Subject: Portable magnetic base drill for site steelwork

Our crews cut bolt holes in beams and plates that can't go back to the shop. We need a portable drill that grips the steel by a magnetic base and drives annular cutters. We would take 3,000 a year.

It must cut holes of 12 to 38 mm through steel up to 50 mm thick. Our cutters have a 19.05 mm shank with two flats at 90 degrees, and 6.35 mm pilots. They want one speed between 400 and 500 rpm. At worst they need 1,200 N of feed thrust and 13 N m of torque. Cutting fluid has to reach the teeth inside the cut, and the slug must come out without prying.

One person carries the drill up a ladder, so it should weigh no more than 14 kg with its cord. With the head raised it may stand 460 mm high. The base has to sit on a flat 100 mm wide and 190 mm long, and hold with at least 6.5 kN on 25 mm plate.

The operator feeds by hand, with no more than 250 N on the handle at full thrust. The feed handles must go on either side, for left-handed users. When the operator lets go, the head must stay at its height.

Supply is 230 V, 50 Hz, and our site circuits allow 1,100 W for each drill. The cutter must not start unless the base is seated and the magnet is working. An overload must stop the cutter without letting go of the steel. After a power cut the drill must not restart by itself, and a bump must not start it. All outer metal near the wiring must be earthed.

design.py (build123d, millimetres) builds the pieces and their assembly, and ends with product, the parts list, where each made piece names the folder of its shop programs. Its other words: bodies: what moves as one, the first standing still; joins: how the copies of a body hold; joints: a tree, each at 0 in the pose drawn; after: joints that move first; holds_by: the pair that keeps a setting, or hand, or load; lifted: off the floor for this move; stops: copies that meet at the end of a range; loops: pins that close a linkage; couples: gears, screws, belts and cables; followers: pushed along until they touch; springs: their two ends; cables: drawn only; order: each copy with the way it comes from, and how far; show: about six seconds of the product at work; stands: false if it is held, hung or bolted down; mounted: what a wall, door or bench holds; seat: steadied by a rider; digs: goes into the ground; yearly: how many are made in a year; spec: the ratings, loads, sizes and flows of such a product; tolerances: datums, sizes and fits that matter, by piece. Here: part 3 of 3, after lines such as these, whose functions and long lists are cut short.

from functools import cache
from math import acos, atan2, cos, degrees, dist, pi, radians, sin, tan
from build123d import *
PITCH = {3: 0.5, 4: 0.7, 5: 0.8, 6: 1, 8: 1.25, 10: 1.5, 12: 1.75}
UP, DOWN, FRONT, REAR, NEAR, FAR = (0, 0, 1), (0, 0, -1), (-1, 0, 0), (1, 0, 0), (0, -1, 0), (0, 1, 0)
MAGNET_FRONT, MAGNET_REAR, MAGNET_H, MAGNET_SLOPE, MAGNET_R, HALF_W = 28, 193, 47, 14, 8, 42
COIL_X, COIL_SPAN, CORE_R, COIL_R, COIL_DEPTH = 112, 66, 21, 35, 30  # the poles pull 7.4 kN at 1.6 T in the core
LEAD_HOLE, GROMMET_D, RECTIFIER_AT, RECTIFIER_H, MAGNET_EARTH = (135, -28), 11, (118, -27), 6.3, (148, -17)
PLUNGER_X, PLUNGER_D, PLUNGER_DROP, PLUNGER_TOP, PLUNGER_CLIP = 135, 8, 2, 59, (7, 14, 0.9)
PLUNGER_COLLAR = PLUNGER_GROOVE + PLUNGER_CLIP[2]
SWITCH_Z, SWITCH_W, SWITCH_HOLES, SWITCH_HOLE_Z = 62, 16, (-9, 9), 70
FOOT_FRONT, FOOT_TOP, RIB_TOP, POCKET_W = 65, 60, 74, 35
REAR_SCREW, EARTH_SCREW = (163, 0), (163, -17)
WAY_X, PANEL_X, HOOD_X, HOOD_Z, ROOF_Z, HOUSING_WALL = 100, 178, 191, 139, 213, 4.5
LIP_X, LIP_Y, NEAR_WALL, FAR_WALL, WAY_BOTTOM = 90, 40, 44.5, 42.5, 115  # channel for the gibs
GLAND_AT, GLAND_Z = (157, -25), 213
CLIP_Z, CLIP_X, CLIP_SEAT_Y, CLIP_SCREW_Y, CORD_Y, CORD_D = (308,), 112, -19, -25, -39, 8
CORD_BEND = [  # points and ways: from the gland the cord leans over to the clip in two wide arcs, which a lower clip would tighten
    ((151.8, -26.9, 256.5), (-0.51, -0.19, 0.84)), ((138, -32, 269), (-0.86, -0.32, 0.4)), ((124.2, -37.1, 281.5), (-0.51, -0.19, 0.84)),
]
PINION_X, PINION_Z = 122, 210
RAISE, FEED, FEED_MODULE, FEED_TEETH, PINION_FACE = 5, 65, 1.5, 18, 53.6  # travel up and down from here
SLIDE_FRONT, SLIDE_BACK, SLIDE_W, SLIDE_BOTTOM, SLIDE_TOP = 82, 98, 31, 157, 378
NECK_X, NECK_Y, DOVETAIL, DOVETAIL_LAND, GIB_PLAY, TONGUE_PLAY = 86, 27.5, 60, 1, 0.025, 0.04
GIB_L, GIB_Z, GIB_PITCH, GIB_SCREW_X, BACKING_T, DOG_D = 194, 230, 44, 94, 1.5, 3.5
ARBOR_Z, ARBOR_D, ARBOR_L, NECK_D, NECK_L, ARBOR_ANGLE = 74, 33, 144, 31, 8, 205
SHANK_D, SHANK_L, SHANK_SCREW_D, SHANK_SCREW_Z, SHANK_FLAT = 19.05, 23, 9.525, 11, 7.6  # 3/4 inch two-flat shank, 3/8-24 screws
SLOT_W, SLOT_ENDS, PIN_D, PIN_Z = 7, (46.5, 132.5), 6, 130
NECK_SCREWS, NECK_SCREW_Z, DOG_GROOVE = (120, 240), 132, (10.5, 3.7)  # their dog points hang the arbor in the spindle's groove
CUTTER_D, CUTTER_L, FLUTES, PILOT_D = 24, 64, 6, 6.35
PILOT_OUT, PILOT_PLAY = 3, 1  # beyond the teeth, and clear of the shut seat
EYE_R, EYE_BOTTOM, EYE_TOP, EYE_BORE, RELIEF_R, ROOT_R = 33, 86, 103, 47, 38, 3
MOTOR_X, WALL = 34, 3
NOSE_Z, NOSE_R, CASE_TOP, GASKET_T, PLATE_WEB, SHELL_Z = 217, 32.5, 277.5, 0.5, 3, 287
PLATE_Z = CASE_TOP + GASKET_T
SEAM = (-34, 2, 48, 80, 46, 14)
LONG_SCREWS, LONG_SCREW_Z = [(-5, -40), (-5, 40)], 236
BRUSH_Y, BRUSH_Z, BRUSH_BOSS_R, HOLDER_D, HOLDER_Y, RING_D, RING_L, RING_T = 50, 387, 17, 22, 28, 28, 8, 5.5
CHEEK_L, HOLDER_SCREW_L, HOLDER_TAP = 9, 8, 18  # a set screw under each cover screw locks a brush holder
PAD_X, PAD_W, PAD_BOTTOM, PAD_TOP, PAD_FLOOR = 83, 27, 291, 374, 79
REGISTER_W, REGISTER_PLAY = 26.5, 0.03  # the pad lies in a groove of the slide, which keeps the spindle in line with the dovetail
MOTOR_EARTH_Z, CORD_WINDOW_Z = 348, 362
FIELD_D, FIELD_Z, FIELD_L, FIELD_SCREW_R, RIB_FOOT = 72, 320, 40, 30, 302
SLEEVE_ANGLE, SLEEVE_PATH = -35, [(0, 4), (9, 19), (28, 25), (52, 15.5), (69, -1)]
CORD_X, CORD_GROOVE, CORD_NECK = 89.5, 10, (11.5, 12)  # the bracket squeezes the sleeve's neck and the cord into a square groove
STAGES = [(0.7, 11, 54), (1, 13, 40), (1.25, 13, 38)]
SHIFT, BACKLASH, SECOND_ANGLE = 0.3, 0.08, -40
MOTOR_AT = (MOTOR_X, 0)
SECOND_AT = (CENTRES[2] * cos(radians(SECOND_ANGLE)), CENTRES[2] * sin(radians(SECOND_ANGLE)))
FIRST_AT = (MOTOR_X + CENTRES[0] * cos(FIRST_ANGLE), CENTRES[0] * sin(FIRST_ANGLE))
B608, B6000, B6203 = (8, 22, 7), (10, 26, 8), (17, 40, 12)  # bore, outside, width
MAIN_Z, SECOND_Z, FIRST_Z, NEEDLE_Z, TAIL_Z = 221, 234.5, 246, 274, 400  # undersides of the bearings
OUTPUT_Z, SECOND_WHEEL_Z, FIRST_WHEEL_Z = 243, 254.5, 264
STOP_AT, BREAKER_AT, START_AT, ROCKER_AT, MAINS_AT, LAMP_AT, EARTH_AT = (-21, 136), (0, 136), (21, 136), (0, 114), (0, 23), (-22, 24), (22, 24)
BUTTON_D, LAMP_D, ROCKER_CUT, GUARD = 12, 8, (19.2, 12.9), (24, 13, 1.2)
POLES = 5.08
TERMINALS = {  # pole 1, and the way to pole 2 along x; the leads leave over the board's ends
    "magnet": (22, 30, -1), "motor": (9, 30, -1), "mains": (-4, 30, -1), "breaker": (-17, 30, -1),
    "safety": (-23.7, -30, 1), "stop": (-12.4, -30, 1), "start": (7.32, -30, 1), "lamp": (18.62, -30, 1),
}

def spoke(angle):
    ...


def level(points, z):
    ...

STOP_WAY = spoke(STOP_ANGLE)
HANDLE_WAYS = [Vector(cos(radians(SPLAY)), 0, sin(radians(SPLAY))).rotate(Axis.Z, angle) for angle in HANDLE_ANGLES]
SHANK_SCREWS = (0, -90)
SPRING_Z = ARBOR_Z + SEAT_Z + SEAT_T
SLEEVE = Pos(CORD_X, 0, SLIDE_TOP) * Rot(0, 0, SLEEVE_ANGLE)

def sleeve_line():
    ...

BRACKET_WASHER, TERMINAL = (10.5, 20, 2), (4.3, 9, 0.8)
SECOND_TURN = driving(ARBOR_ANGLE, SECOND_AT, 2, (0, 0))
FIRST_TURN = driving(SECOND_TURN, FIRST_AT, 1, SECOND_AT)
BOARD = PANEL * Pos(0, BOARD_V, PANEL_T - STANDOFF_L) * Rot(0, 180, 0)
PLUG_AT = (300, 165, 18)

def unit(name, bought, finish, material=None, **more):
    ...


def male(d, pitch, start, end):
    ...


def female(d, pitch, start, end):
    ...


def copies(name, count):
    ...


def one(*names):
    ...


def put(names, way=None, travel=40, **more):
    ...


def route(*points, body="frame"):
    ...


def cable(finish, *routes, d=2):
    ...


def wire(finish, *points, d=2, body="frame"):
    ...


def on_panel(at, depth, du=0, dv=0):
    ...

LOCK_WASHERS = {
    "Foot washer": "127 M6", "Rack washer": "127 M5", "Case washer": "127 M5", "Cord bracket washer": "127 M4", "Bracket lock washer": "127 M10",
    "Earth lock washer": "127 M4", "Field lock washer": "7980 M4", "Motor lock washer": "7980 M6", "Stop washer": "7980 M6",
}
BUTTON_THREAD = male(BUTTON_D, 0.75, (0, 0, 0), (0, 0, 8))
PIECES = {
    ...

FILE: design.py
    **unit("Magnet coil", "potted magnet coil 207 V DC 45 W", "black plastic", "copper", grams=530),
    **unit("Rectifier", "bridge rectifier KBPC606 600 V 6 A", "black plastic", grams=4),
    **unit("Safety switch", "spring plunger micro switch 250 V 5 A, 3 mm overtravel", "black plastic", grams=8),
    **unit("Safety switch button", "spring plunger micro switch 250 V 5 A, 3 mm overtravel", "red plastic"),
    **unit("Earth terminal", "earth ring terminal M4, toothed", "brass", "brass"),
    **unit("Bushing", "sintered bronze bush 22x32x25", "bronze", "sintered bronze"),
    **unit("Hub key", "parallel key DIN 6885 A 4x4x32", "steel", "steel"),
    **unit("Wheel key", "parallel key DIN 6885 A 3x3x6", "steel", "steel"),

    **unit("Output key", "parallel key DIN 6885 A 5x5x16", "steel", "steel"),
    **unit("Hub washer", "heavy washer DIN 6340 M6", "zinc steel", "steel"),
    **unit("Retaining knob", "knurled thumb screw DIN 464 M6x16", "zinc steel", "steel", threads=male(6, 1, (0, 0, 0), (0, 0, -16))),
    **unit("Gib screw", "dog point set screw ISO 4028 M5x10, nylon patch", "blackened steel", "steel", threads=male(5, 0.8, (0, 0, 0), (0, 0, -7.5))),
    **unit("Gib pin", "spring pin ISO 8752 3.5x12", "blackened steel", "spring steel"),
    **unit("Ejector pin", "spring pin ISO 8752 6x40", "blackened steel", "spring steel"),
    **unit("Field", "field winding of a universal motor 230 V 1050 W", "steel", "steel", grams=800),
    **unit("Armature", "armature of a universal motor 20000 rpm, with fan and pinion", "steel", "steel", grams=800),
    **unit("Brush holder", "cartridge brush holder 6.4x10, ribbed barrel", "black plastic", "bakelite", threads=female(18, 1, (0, 0, BRUSH_Y - 8), (0, 0, BRUSH_Y - 2))),
    **unit("Carbon brush", "carbon brush 6.4x10x16 with spring", "dark grey plastic", grams=3),
    **unit("Brush cap", "brush holder cap M18x1", "black plastic", "bakelite", threads=male(18, 1, (0, 0, 0), (0, 0, 5))),
    **unit("Dowel sleeve", "light spring pin ISO 13337 8x20", "blackened steel", "spring steel"),
    **unit("Main bearing circlip", "circlip DIN 472 40x1.75", "blackened steel", "spring steel", flexible=True),
    **unit("Output circlip", "circlip DIN 471 15x1", "blackened steel", "spring steel", flexible=True),
    **unit("Collar circlip", "circlip DIN 471 40x1.75", "blackened steel", "spring steel", flexible=True),

    **unit("Seat ring", "circlip DIN 472 19x1", "blackened steel", "spring steel", flexible=True),
    **unit("Seat washer", "rubber sealing washer NBR 12x20x1.5", "black rubber", "rubber NBR"),
    **unit("Countershaft needle bearing", "drawn cup needle bearing HK0808", "steel", "steel"),
    **unit("Spindle needle bearing", "drawn cup needle bearing HK1210", "steel", "steel"),
    **unit("Collar needle bearing", "drawn cup needle bearing HK4012", "steel", "steel"),
    **unit("Countershaft washer", "hardened shim washer DIN 988 8x14x1", "steel", "steel"),
    **unit("Thrust washer", "hardened thrust washer AS4060", "steel", "steel"),
    **{name: {"bought": f"spring lock washer DIN {size}", "finish": "zinc steel", "material": "spring steel"} for name, size in LOCK_WASHERS.items()},
    **unit("Wave washer", "wave spring washer 16x21.8x0.25 for 608 bearings, free height 2", "blackened steel", "spring steel", grams=0.4),
    **unit("Arbor set screw", "dog point set screw ISO 4028 M5x10, nylon patch", "blackened steel", "steel", threads=male(5, PITCH[5], (0, 0, 0), (0, 0, -7.5))),
    **unit("Holder screw", "set screw ISO 4026 M4x8, nylon patch", "blackened steel", "steel", threads=male(4, PITCH[4], (0, 0, 0), (0, 0, -HOLDER_SCREW_L))),
    **unit("Cover screw", "pan head screw ISO 7045 M4x8, nylon patch", "zinc steel", "steel", threads=male(4, PITCH[4], (0, 0, 0), (0, 0, -8))),
    **unit("Cutter set screw", "set screw 3/8-24 x 5/16", "blackened steel", "steel", threads=male(SHANK_SCREW_D, 25.4 / 24, (0, 0, 0), (0, 0, -8))),
    **unit("Cutter", "annular cutter HSS 24x50, 19.05 two-flat shank", "steel", "steel"),
    **unit("Pilot", "pilot pin 6.35x94, hardened", "steel", "steel"),
    **unit("Cord sleeve", "flexible cord sleeve for 8 mm cord", "black rubber", "rubber CR"),
    **unit("Lead grommet", "grommet 7x11", "black rubber", "rubber NBR"),
    **unit("Cord clip", "cushioned P-clip 8 mm", "zinc steel", "steel", grams=6),
    **unit("Cable gland", "cable gland M16x1.5", "black plastic", "PA6", threads=male(16, 1.5, (0, 0, 0), (0, 0, -8))),
    **unit("Gland nut", "gland lock nut M16x1.5", "black plastic", "PA6", threads=female(16, 1.5, (0, 0, 0), (0, 0, 5))),
    **unit("Stop switch", "push button switch NC 250 V 3 A", "red plastic", grams=10, threads=BUTTON_THREAD),
    **unit("Start switch", "push button switch NO 250 V 3 A", "green plastic", grams=10, threads=BUTTON_THREAD),
    **unit("Breaker", "thermal circuit breaker, resettable fuse 250 V 5 A", "black plastic", grams=14, threads=BUTTON_THREAD),
    **unit("Panel lock washer", "serrated lock washer DIN 6798 A M4", "zinc steel", "spring steel"),

    **unit("Panel nut", "panel nut M12x0.75", "chrome", "brass", threads=female(BUTTON_D, 0.75, (0, 0, 0), (0, 0, 3))),
    "Magnet switch": {"bought": "SWITCH rocker", "finish": "black plastic"},
    **unit("Safety lamp", "panel lamp M8, green LED in an insulating holder", "green plastic", grams=2, threads=male(LAMP_D, 0.75, (0, 0, 0), (0, 0, -10))),
    **unit("Lamp nut", "panel nut M8x0.75", "chrome", "brass", threads=female(LAMP_D, 0.75, (0, 0, 0), (0, 0, 3))),
    **unit("Mains plug", "earthed mains plug 250 V 16 A", "black plastic", grams=45),
}


def pole(name, number):
    x, y, way = TERMINALS[name]
    return x + (number - 1) * way * POLES, y


def from_board(name, number):
    """A lead leaves its terminal toward the board's end, and rises clear of the parts."""
    (x, y), way = pole(name, number), TERMINALS[name][2]
    return [tuple((BOARD * Pos(x, y - out * way, z)).position) for out, z in ((4.5, 5.5), (9, 10), (6, 24 + 2 * number))]


def rectifier_leg(x, y, above=0):
    return RECTIFIER_AT[0] + 5.4 * x, RECTIFIER_AT[1] + 5.4 * y, MAGNET_H + RECTIFIER_H + 8 + above


BROWN, BLUE, EARTH, RED, WHITE, BLACK = "brown plastic", "blue plastic", "green plastic", "red plastic", "white plastic", "black plastic"
EARTH_POINT, CLIP_AXIS, COIL_TOP = (EARTH_SCREW[0] - 4, EARTH_SCREW[1], FOOT_TOP + TERMINAL[2]), (CLIP_X + 7, CORD_Y), FIELD_Z + FIELD_L + 11
MAINS_CORD = [["frame", PLUG_AT, (-1, -1, 0)], ["frame", (262, 105, 5), (-0.3, -1, 0)], ["frame", (245, 30, 45), (-0.4, -0.7, 0.7)], ["frame", on_panel(MAINS_AT, -28), FRONT], ["frame", on_panel(MAINS_AT, 10), FRONT]]
GLAND_MOUTH, CLIP_MOUTH = (*GLAND_AT, GLAND_Z + 25), (*CLIP_AXIS, CLIP_Z[0] - 8)
MOTOR_CORD = [["frame", (*GLAND_AT, GLAND_Z - 10), UP], ["frame", GLAND_MOUTH, UP], *[["frame", *stop] for stop in CORD_BEND],
              ["frame", CLIP_MOUTH, UP], ["frame", (*CLIP_AXIS, CLIP_Z[0] + 8), UP],
              *[["head", (SLEEVE * (sleeve_line() ^ share)).position, -(sleeve_line() % share).rotate(Axis.Z, SLEEVE_ANGLE)] for share in (1, 0.75, 0.5, 0.25, 0)], ["head", (CORD_X, 0, SLIDE_TOP - CORD_NECK[1]), DOWN]]
CABLES = [  # the leads from housing to panel have loops, so that the panel is wired outside
    cable("black rubber", MAINS_CORD, d=CORD_D),
    cable(BROWN, MAINS_CORD, route((153, 0, 77), (138, -2, 95), (132, -3, 130), (140, -3, 166), on_panel(ROCKER_AT, 15, -3))),
    cable(BLUE, MAINS_CORD, route((153, 2, 77), (138, 3, 95), (133, 4, 130), *from_board("mains", 1)[::-1])),
    cable(EARTH, MAINS_CORD, route((155, -8, 76), (142, -15, 88), (139, -14, 110), (130, -14, 120), (121, -15, 110), (128, -17, 86), (147, -17, 67), EARTH_POINT)),  # the last core to go taut
    wire(EARTH, EARTH_POINT, (154, -21, 64), (149, -24, 56), (MAGNET_EARTH[0], MAGNET_EARTH[1] - 4, MAGNET_H + TERMINAL[2])),
    wire(EARTH, EARTH_POINT, (154, -9, 64), (153, 12, 64), (138, 20, 58), (127, 26, 67), (138, 30, 76), (164, 23, 70), on_panel(EARTH_AT, TERMINAL[2], 0, -4)),
    wire(BROWN, *from_board("mains", 2), (140, 6, 168), (152, 3, 166), on_panel(ROCKER_AT, 15, 3)),
    *[wire(BROWN, *from_board("breaker", n), (135, 12 + du, 172), (141, du, 183), on_panel(BREAKER_AT, 28, du)) for n, du in ((1, -3), (2, 3))],  # it trips the motor only; the magnet holds on
    cable("black rubber", MOTOR_CORD, d=CORD_D),
    cable(EARTH, route(EARTH_POINT, (150, -20, 65), (140, -32, 90), (146, -32, 180)), MOTOR_CORD, route((CORD_X, 0, 358), (PAD_FLOOR + TERMINAL[2], 0, MOTOR_EARTH_Z + 4), body="head")),
    *[cable(colour, route(*from_board("motor", n), (126, -13 + 3 * n, 166), (128, -29, 172), (147, -30, 176), (149, -32, 192)), MOTOR_CORD,
            route((84, side, CORD_WINDOW_Z), (72, side, CORD_WINDOW_Z), (63, 11 * side, 364), (MOTOR_X + 19, 20 * side, COIL_TOP - 4), body="head")) for n, colour, side in ((2, BROWN, -1), (1, BLUE, 1))],
    *[wire(BLACK, (MOTOR_X - 15, 21 * side, COIL_TOP), (MOTOR_X - 15, 20 * side, BRUSH_Z - 5), (MOTOR_X - 8, 20 * side, BRUSH_Z), body="head") for side in (-1, 1)],
    *[wire(colour, *from_board("magnet", n), (128, -3 * n, 168), (124, 22 - 3 * n, 162), (123, 20 - 3 * n, 140), (121, -27 + 3 * n, 122), rectifier_leg(side, -side, 20), rectifier_leg(side, -side)) for n, colour, side in ((2, BROWN, -1), (1, BLUE, 1))],
    *[wire(colour, rectifier_leg(side, side), rectifier_leg(side, side, 8), *[(LEAD_HOLE[0] + 1.5 * side, LEAD_HOLE[1], z) for z in (64, COIL_DEPTH)]) for colour, side in ((RED, -1), (BLACK, 1))],
    *[wire(WHITE, *from_board("safety", n), (132, 32 - 4 * n, 110), (130, 19 - 4 * n, 124), (129, 6 - 4 * n, 110), (PLUNGER_X + du, 0, SWITCH_Z + 16)) for n, du in ((1, -9), (2, 3))],
    *[wire(colour, *from_board(name, n), (130, du, 120), (138, at[0] + du, 178), on_panel(at, 22, du)) for name, at, colour in (("stop", STOP_AT, RED), ("start", START_AT, BLACK)) for n, du in ((1, -3), (2, 3))],
    *[wire(colour, *from_board("lamp", n), (138, LAMP_AT[0] + du, 76), on_panel(LAMP_AT, 26, du), on_panel(LAMP_AT, 14, du), d=1.2) for n, colour, du in ((1, RED, -1.2), (2, WHITE, 1.2))],
]

PER_MM = degrees(2 / (FEED_MODULE * FEED_TEETH))  # of the handles
RATIOS = [-pinion / wheel for _, pinion, wheel in STAGES]
APPROACH = ARBOR_Z - CUTTER_L - PILOT_OUT  # the pilot's tip above the work
PILOT_LIFT = FEED - APPROACH
PRESSED = [
    ("Bushing-1", "Housing-1"), ("Bushing-2", "Housing-1"), ("Gib pin-1", "Housing-1"), ("Collar needle bearing-1", "Support bracket-1"), ("Hub shaft-1", "Hub-1"), ("Hub key-1", "Hub shaft-1"),
    ("Small bearing inner ring-1", "First shaft-1"), ("Small bearing inner ring-2", "Second shaft-1"), ("Small bearing inner ring-3", "Armature-1"),
    ("Main bearing outer ring-1", "Gear case-1"), ("Main bearing inner ring-1", "Spindle-1"),
    ("Fan bearing inner ring-1", "Armature-1"), ("First wheel-1", "First shaft-1"), ("Second wheel-1", "Second shaft-1"), ("Output wheel-1", "Spindle-1"),
    ("Wheel key-1", "First shaft-1"), ("Wheel key-2", "Second shaft-1"), ("Output key-1", "Spindle-1"), ("Ejector pin-1", "Ejector collar-1"),
    *[(copy, "Bearing plate-1") for copy in ["Fan bearing outer ring-1", "Spindle needle bearing-1", *copies("Countershaft needle bearing", 2), *copies("Dowel sleeve", 2)]],  # the sleeves also spring into case and shell
    *[(copy, "Motor shell-1") for copy in copies("Brush holder", 2) + one("Lead grommet")],
    ("Lead grommet-2", "Magnet body-1"),
    *[(copy, "Faceplate-1") for copy in [*copies("Standoff", 3), "Magnet switch-1"]],  # the standoffs clinch, and the rocker snaps in by latches that aren't drawn
]
GEAR_CASE_STEPS = [
    put(one("Gear case")),
    put(one("Main bearing outer ring", "Main bearing inner ring"), DOWN, 20),
    put(one("Main bearing circlip"), DOWN, 10),
    put(one("Spindle"), DOWN, 75),
    put(one("Output key"), path=[spoke(ARBOR_ANGLE) * 5, (0, 0, 55)]),
    *[{"group": name, "steps": [put(one(f"{name} shaft")), put([f"Wheel key-{n}"], spoke(turn), 8), put(one(f"{name} wheel"), UP, 30),
                                put([f"Small bearing outer ring-{n}", f"Small bearing inner ring-{n}"], DOWN, 10)]} for name, n, turn in (("First", 1, FIRST_TURN), ("Second", 2, SECOND_TURN))],
    {"group": "train", "steps": [put(one("Output wheel")), put(["@Second"], spoke(SECOND_ANGLE), 20), put(["@First"], REAR, 25)]},
    put(["@train"], UP, 55),  # the wheels overhang the bearings, so the three go down in mesh, held in a guide plate
    put(one("Output circlip"), UP),
    put(copies("Countershaft washer", 2), UP, 12),
]
PLATE_STEPS = [
    put(one("Bearing plate")),
    put(["Spindle needle bearing-1", *copies("Countershaft needle bearing", 2)], DOWN, 15),
    put(copies("Dowel sleeve", 2), DOWN, 25),
    put(one("Fan bearing outer ring", "Fan bearing inner ring"), UP, 15),
    {"group": "rotor", "steps": [put(one("Armature")), put(["Small bearing outer ring-3", "Small bearing inner ring-3"], UP, 10)]},
    put(["@rotor"], UP, 35),  # the inner ring stands on a sleeve, through the plate
]
HEAD_STEPS = [
    put(one("Motor shell")),
    put(one("Field"), DOWN, 90),
    put(copies("Field lock washer", 2), DOWN),
    put(copies("Field screw", 2), DOWN, 85),
    *[put([f"{name}-{n}"], way) for n, way in ((1, NEAR), (2, FAR)) for name in ("Brush ring", "Brush holder")],
    put(copies("Holder screw", 2), REAR, 20),
    put(["Earth terminal-2", "Lead grommet-1"], REAR, 10),  # the leads are fitted now, through the field's open bore, and joined to the cord behind the pad
    put(one("Fan baffle"), DOWN),
    put(one("Wave washer"), DOWN, 125),
    {"group": "plate", "steps": PLATE_STEPS},
    put(["@plate"], DOWN, 130),
    put(one("Gasket"), DOWN, 20),
    {"group": "gearbox", "steps": GEAR_CASE_STEPS},
    put(["@gearbox"], DOWN, 25),
    put(copies("Case washer", 4), DOWN, 45),
    put(copies("Long case screw", 2) + copies("Short case screw", 2), DOWN, 75),
    *[put([f"{name}-{n}"], way) for n, way in ((1, NEAR), (2, FAR)) for name in ("Carbon brush", "Brush cap")],
    put(one("Rear cover"), REAR, 25),
    put(copies("Cover screw", 2), REAR, 25),
    put(["Earth lock washer-2"], REAR, 10),
    put(["Earth screw-2"], REAR, 15),
    {"group": "slide", "steps": [put(one("Slide")), put(one("Rack"), REAR, 10), put(copies("Rack washer", 3), FRONT, 8), put(["Rack screw-1", *copies("Rack button screw", 2)], FRONT, 25),
                                 put(one("Cord sleeve"), REAR, 20), put(one("Cord bracket"), REAR, 8), put(copies("Cord bracket washer", 2), REAR, 5), put(copies("Cord bracket screw", 2), REAR, 15)]},
    put(["@slide"], REAR, 15),
    put(copies("Motor lock washer", 4), REAR, 15),
    put(copies("Motor screw", 4), REAR, 28),
]
ARBOR_STEPS = [
    put(one("Arbor")),
    put(one("Arbor spring"), DOWN, 60),
    put(one("Spring seat"), DOWN, 60),
    put(one("Seat washer"), DOWN, 30),
    put(one("Seat ring"), DOWN, 30),
    put(one("Pilot"), DOWN, 30),  # the user fits pilot and cutter last, with the drill on its side and the head lowered
    put(one("Cutter"), DOWN, 95),
    *[put([f"Cutter set screw-{i + 1}"], spoke(ARBOR_ANGLE + angle), 12) for i, angle in enumerate(SHANK_SCREWS)],
    {"group": "support", "steps": [put(one("Support bracket")), put(one("Collar needle bearing"), UP, 20), put(one("Ejector collar"), UP, 30), put(["Thrust washer-1"], DOWN, 45),
                                   put(["Collar circlip-1"], DOWN, 45), put(["Thrust washer-2"], UP, 45), put(["Collar circlip-2"], UP, 45)]},
    put(["@support"], UP, 175),
    put(one("Ejector pin"), spoke(ARBOR_ANGLE), 45),
]
PANEL_STEPS = [
    put(one("Faceplate")),
    put(copies("Standoff", 3) + one("Magnet switch", "Safety lamp") + ["Earth screw-4"], REAR, 20),
    put(one("Stop switch", "Start switch", "Breaker", "Lamp nut") + ["Earth terminal-4"], FRONT, 20),
    put(["Panel nut-1", "Panel nut-3", "Cable gland-2"], REAR, 15),
    put(one("Start guard"), REAR, 15),
    put(["Panel nut-2"], REAR, 15),
    put(["Earth lock washer-4"], FRONT, 10),
    put(one("Gland nut", "Earth nut"), FRONT, 10),
    put(one("Control board"), FRONT, 10),
    put(copies("Board screw", 3), FRONT, 10),
]
OUT_OF_HOUSING = [(0, 0, 28), (60, 0, 0)]


def toleranced(datums, *features):
    return {"general": "ISO 2768-mK", "datums": datums, "features": list(features)}


def bore(at, z, position, **more):
    return {"at": (*at, z), "position": position, **more}


def flanks(x, y, z, place):
    return [{"at": (x, side * y, z), "place": place} for side in (-1, 1)]


def dowelled(face, dowel, *features):
    """A motor casting: its seats are bored in one set-up with the dowel holes, or found from them."""
    return toleranced([(SEAM[3] - 1.5, 0, face), *level(LONG_SCREWS, dowel)], *features, *[bore(at, dowel, 0.02) for at in LONG_SCREWS])


TOLERANCES = {
    "Gear case": dowelled(CASE_TOP, CASE_TOP - 2, bore((0, 0), MAIN_Z + 6, 0.03), bore(FIRST_AT, FIRST_Z + 3, 0.02, size="JS7"), bore(SECOND_AT, SECOND_Z + 3, 0.02, size="JS7")),
    "Bearing plate": dowelled(PLATE_Z, PLATE_Z + 2, bore((0, 0), NEEDLE_Z + 5, 0.03), *[bore(at, NEEDLE_Z + 5, 0.02) for at in (FIRST_AT, SECOND_AT)], bore(MOTOR_AT, PLATE_Z + 4, 0.03)),
    "Motor shell": dowelled(SHELL_Z, SHELL_Z + 2, bore(MOTOR_AT, TAIL_Z + 4, 0.05, size="JS7"), *flanks(PAD_X - 0.5, REGISTER_W - REGISTER_PLAY, FIELD_Z, 0.02)),
    "Slide": toleranced([(PAD_X, 0, FIELD_Z)], *flanks(PAD_X - 0.5, REGISTER_W, FIELD_Z, 0.02)),
    **{name: toleranced([(5, 0, B608[2])], {"at": (B608[0] / 2, 0, B608[2] / 2), "size": "js5"}) for name in ("First shaft", "Second shaft")},
    "Gib": toleranced([(WAY_X, LIP_Y, 0)], {"at": (LIP_X + TONGUE_PLAY, LIP_Y + 1, 10), "place": 0.015}),
    "Housing": toleranced([(WAY_X, LIP_Y - 5, GIB_Z)], *flanks(LIP_X, LIP_Y + 1, GIB_Z + 10, 0.015)),
}

product = {
    "name": "Portable magnetic base drill",
    "yearly": 3000,
    "pieces": PIECES,
    "bodies": {
        "frame": one("Magnet body", "Housing"),
        "head": [*one("Slide", "Rack", "Rack screw", "Motor shell", "Rear cover", "Field", "Fan baffle", "Bearing plate", "Gasket", "Gear case", "Fan bearing outer ring",
                      "Main bearing outer ring", "Main bearing circlip", "Spindle needle bearing", "Cord sleeve", "Cord bracket", "Lead grommet", "Wave washer"),
                 *[copy for name in ("Rack button screw", "Cover screw", "Field screw", "Brush holder", "Holder screw", "Carbon brush", "Brush cap", "Brush ring", "Dowel sleeve", "Long case screw",
                                     "Short case screw", "Countershaft needle bearing", "Cord bracket screw", "Cord bracket washer", "Field lock washer") for copy in copies(name, 2)],
                 *copies("Motor screw", 4), *copies("Motor lock washer", 4), *copies("Case washer", 4), *copies("Rack washer", 3),
                 *copies("Small bearing outer ring", 3), "Earth terminal-2", "Earth lock washer-2", "Earth screw-2"],
        "hub": one("Feed pinion", "Hub", "Hub shaft", "Hub key", "Hub washer", "Retaining knob") + copies("Handle", 3) + copies("Knob", 3),
        "armature": ["Armature-1", "Fan bearing inner ring-1", "Small bearing inner ring-3"],
        "first": one("First shaft", "First wheel", "Wheel key", "Countershaft washer", "Small bearing inner ring"),
        "second": [*one("Second shaft", "Second wheel"), "Wheel key-2", "Countershaft washer-2", "Small bearing inner ring-2"],
        "spindle": one("Spindle", "Output wheel", "Output key", "Output circlip", "Main bearing inner ring", "Arbor", "Seat ring", "Seat washer", "Cutter") + copies("Arbor set screw", 2) + copies("Cutter set screw", 2),
        "collar": one("Ejector collar", "Ejector pin") + copies("Collar circlip", 2),
        "seat": one("Spring seat"),
        "pilot": one("Pilot"),
        "plunger": one("Plunger", "Plunger clip"),
        "button": one("Safety switch button"),
    },
    "joins": [["Magnet coil-1", "Magnet body-1", "glue"], *[[a, b, "press"] for a, b in PRESSED]],  # the coil is potted in epoxy
    "joints": [  # the gib screws squeeze the near gib on the dovetail, and this friction holds the head; it is drawn with its oil film
        {"name": "handles", "type": "hinge", "on": "frame", "moves": "hub", "at": (PINION_X, 0, PINION_Z), "axis": NEAR, "range": [-RAISE * PER_MM, FEED * PER_MM], "holds_by": ["Gib-1", "Slide-1"]},
        {"name": "feed", "type": "slide", "on": "frame", "moves": "head", "at": (SLIDE_BACK, 0, GIB_Z), "axis": DOWN, "range": [-RAISE, FEED], "holds_by": ["Gib-1", "Slide-1"]},
        {"name": "motor", "type": "hinge", "on": "head", "moves": "armature", "at": (*MOTOR_AT, FIELD_Z), "axis": UP},
        {"name": "first", "type": "hinge", "on": "head", "moves": "first", "at": (*FIRST_AT, FIRST_WHEEL_Z), "axis": UP},
        {"name": "second", "type": "hinge", "on": "head", "moves": "second", "at": (*SECOND_AT, SECOND_WHEEL_Z), "axis": UP},
        {"name": "spindle", "type": "hinge", "on": "head", "moves": "spindle", "at": (0, 0, MAIN_Z), "axis": UP},
        {"name": "collar", "type": "slide", "on": "spindle", "moves": "collar", "at": (0, 0, PIN_Z), "axis": UP, "range": [-RAISE, FEED]},
        {"name": "seat", "type": "slide", "on": "spindle", "moves": "seat", "at": (0, 0, SPRING_Z), "axis": UP, "range": [0, PILOT_LIFT - PILOT_PLAY]},
        {"name": "pilot", "type": "slide", "on": "spindle", "moves": "pilot", "at": (0, 0, ARBOR_Z), "axis": UP, "range": [0, PILOT_LIFT], "after": {"handles": FEED * PER_MM}, "holds_by": "load"},
        {"name": "plunger", "type": "slide", "on": "frame", "moves": "plunger", "at": (PLUNGER_X, 0, MAGNET_H / 2), "axis": DOWN, "range": [0, PLUNGER_DROP], "holds_by": "load", "lifted": True},
        {"name": "button", "type": "slide", "on": "frame", "moves": "button", "at": (PLUNGER_X, 0, SWITCH_Z), "axis": DOWN, "range": [0, PLUNGER_DROP]},
    ],
    "loops": [{"between": ["collar", "frame"], "at": (0, 0, EYE_TOP), "axis": UP}],

    "couples": [
        {"follows": "feed", "drive": "handles", "ratio": 1 / PER_MM, "between": ["Rack-1", "Feed pinion-1"]},
        {"follows": "first", "drive": "motor", "ratio": RATIOS[0], "between": ["First wheel-1", "Armature-1"]},
        {"follows": "second", "drive": "first", "ratio": RATIOS[1], "between": ["Second wheel-1", "First shaft-1"]},
        {"follows": "spindle", "drive": "second", "ratio": RATIOS[2], "between": ["Output wheel-1", "Second shaft-1"]},
    ],
    "followers": [{"joint": "seat", "between": ["Spring seat-1", "Pilot-1"], "toward": -1}, {"joint": "button", "between": ["Safety switch button-1", "Plunger-1"], "toward": 1}],
    "stops": [
        {"joint": "feed", "at": -RAISE, "between": ["Rack-1", "Stop screw-1"]},
        {"joint": "feed", "at": FEED, "between": ["Rack-1", "Housing-1"]},
        {"joint": "seat", "at": 0, "between": ["Spring seat-1", "Seat washer-1"]},
        {"joint": "pilot", "at": 0, "between": ["Pilot-1", "Cutter-1"]},
        {"joint": "plunger", "at": PLUNGER_DROP, "between": ["Plunger clip-1", "Magnet body-1"]},
    ],
    "springs": [
        {"copy": "Arbor spring-1", "from": ["seat", (0, 0, SPRING_Z)], "to": ["collar", (0, 0, PIN_Z - PIN_D / 2)]},
        {"copy": "Plunger spring-1", "from": ["plunger", (PLUNGER_X, 0, PLUNGER_COLLAR)], "to": ["frame", (PLUNGER_X, 0, SWITCH_Z)]},
    ],
    "mounted": one("Magnet body"),  # it is not bolted down: the magnet holds it on the plate that it drills
    "stands": False,  # with the magnet off it stands on its sole, to a lean of 13 degrees, but then it can't drill
    "digs": one("Cutter", "Pilot"),
    "cables": CABLES,

    "order": [
        put(one("Magnet body")),
        put(one("Magnet coil"), DOWN, 30),
        put(["Rectifier-1", "Lead grommet-2", "Earth terminal-3"], UP, 10),
        put(["Earth lock washer-3"], UP, 10),
        put(["Rectifier screw-1", "Earth screw-3"], UP, 22),
        put(one("Plunger"), UP, 50),
        put(one("Plunger clip"), FRONT, 15),
        put(one("Plunger spring", "Switch bracket"), UP, 15),
        put(copies("Switch bracket screw", 2), UP, 35),
        put(one("Safety switch", "Safety switch button"), UP, 20),
        put(copies("Switch screw", 2), NEAR, 27),
        put(copies("Switch washer", 2), FAR, 8),
        put(copies("Switch nut", 2), FAR, 8),
        put(one("Housing"), UP),
        put(["Foot washer-1", "Foot washer-2"], UP, 20),
        put(copies("Foot bolt", 2), UP, 30),
        put(["Foot washer-3", "Earth terminal-1"], path=OUT_OF_HOUSING),
        put(one("Earth lock washer"), path=OUT_OF_HOUSING),
        put(one("Foot screw", "Earth screw"), path=OUT_OF_HOUSING),
        put(copies("Gib", 2), UP, 200),
        put(one("Backing gib"), UP, 200),
        put(one("Gib pin"), FAR, 15),
        put(copies("Gib screw", 5), NEAR, 12),
        {"group": "arbor", "steps": ARBOR_STEPS},
        put(["@arbor"], path=[(0, 0, 5), (-60, 0, 0)]),
        put(copies("Bracket washer", 2), UP, 10),
        put(copies("Bracket lock washer", 2), UP, 10),
        put(copies("Bracket bolt", 2), UP, 80),  # they are tightened only when the arbor sits on the spindle
        {"group": "head", "steps": HEAD_STEPS},
        put(["@head"], UP, 180),
        *[put([f"Arbor set screw-{i + 1}"], spoke(ARBOR_ANGLE + angle), 12) for i, angle in enumerate(NECK_SCREWS)],
        put(one("Stop washer"), STOP_WAY, 10),
        put(one("Stop screw"), STOP_WAY, 30),
        put(["Bushing-2"], FAR, 30),
        put(one("Feed pinion"), NEAR, 110),
        put(["Bushing-1"], NEAR, 30),
        {"group": "hub", "steps": [put(one("Hub shaft")), put(one("Hub"), NEAR, 35), put(one("Hub key"), REAR, 8)]},
        put(["@hub"], NEAR, 110),
        put(one("Hub washer"), FAR, 5),
        put(one("Retaining knob"), FAR, 20),
        *[put([f"{name}-{i + 1}"], (way.X, -way.Z, way.Y), 25) for name in ("Handle", "Knob") for i, way in enumerate(HANDLE_WAYS)],
        put(one("Cord clip"), NEAR, 35),
        put(one("Cord clip screw"), REAR, 15),
        put(["Cable gland-1"], UP, 12),
        {"group": "panel", "steps": PANEL_STEPS},
        put(["@panel"], REAR, 45),
        put(copies("Panel lock washer", 4), REAR, 15),
        put(copies("Panel screw", 4), REAR, 20),
        put(one("Mains plug"), UP, 10),
    ],
    "show": [
        {"light": True, "seconds": 0.5},
        {"move": {"motor": 16500, "handles": APPROACH * PER_MM}, "seconds": 1, "steady": True},
        {"move": {"motor": 66000, "handles": FEED * PER_MM, "pilot": PILOT_LIFT}, "seconds": 3, "steady": True},
        {"move": {"handles": APPROACH * PER_MM, "pilot": 0}, "seconds": 1.2, "steady": True},
        {"move": {"handles": -RAISE * PER_MM}, "seconds": 0.4},
    ],
    "tolerances": TOLERANCES,
    "spec": {
        "size": [None, None, 412], "grams": 13900, "volts": 230, "watts": 1095, "rpm": 20000,
        "work": [{"drive": "handles", "by": "arm", "out": "feed", "travel": RAISE + FEED, "newtons": 1200}],
        "loads": [{"on": "Cutter-1", "newtons": 1200, "way": UP}, {"joint": "spindle", "newton_metres": 13}],
    },
}
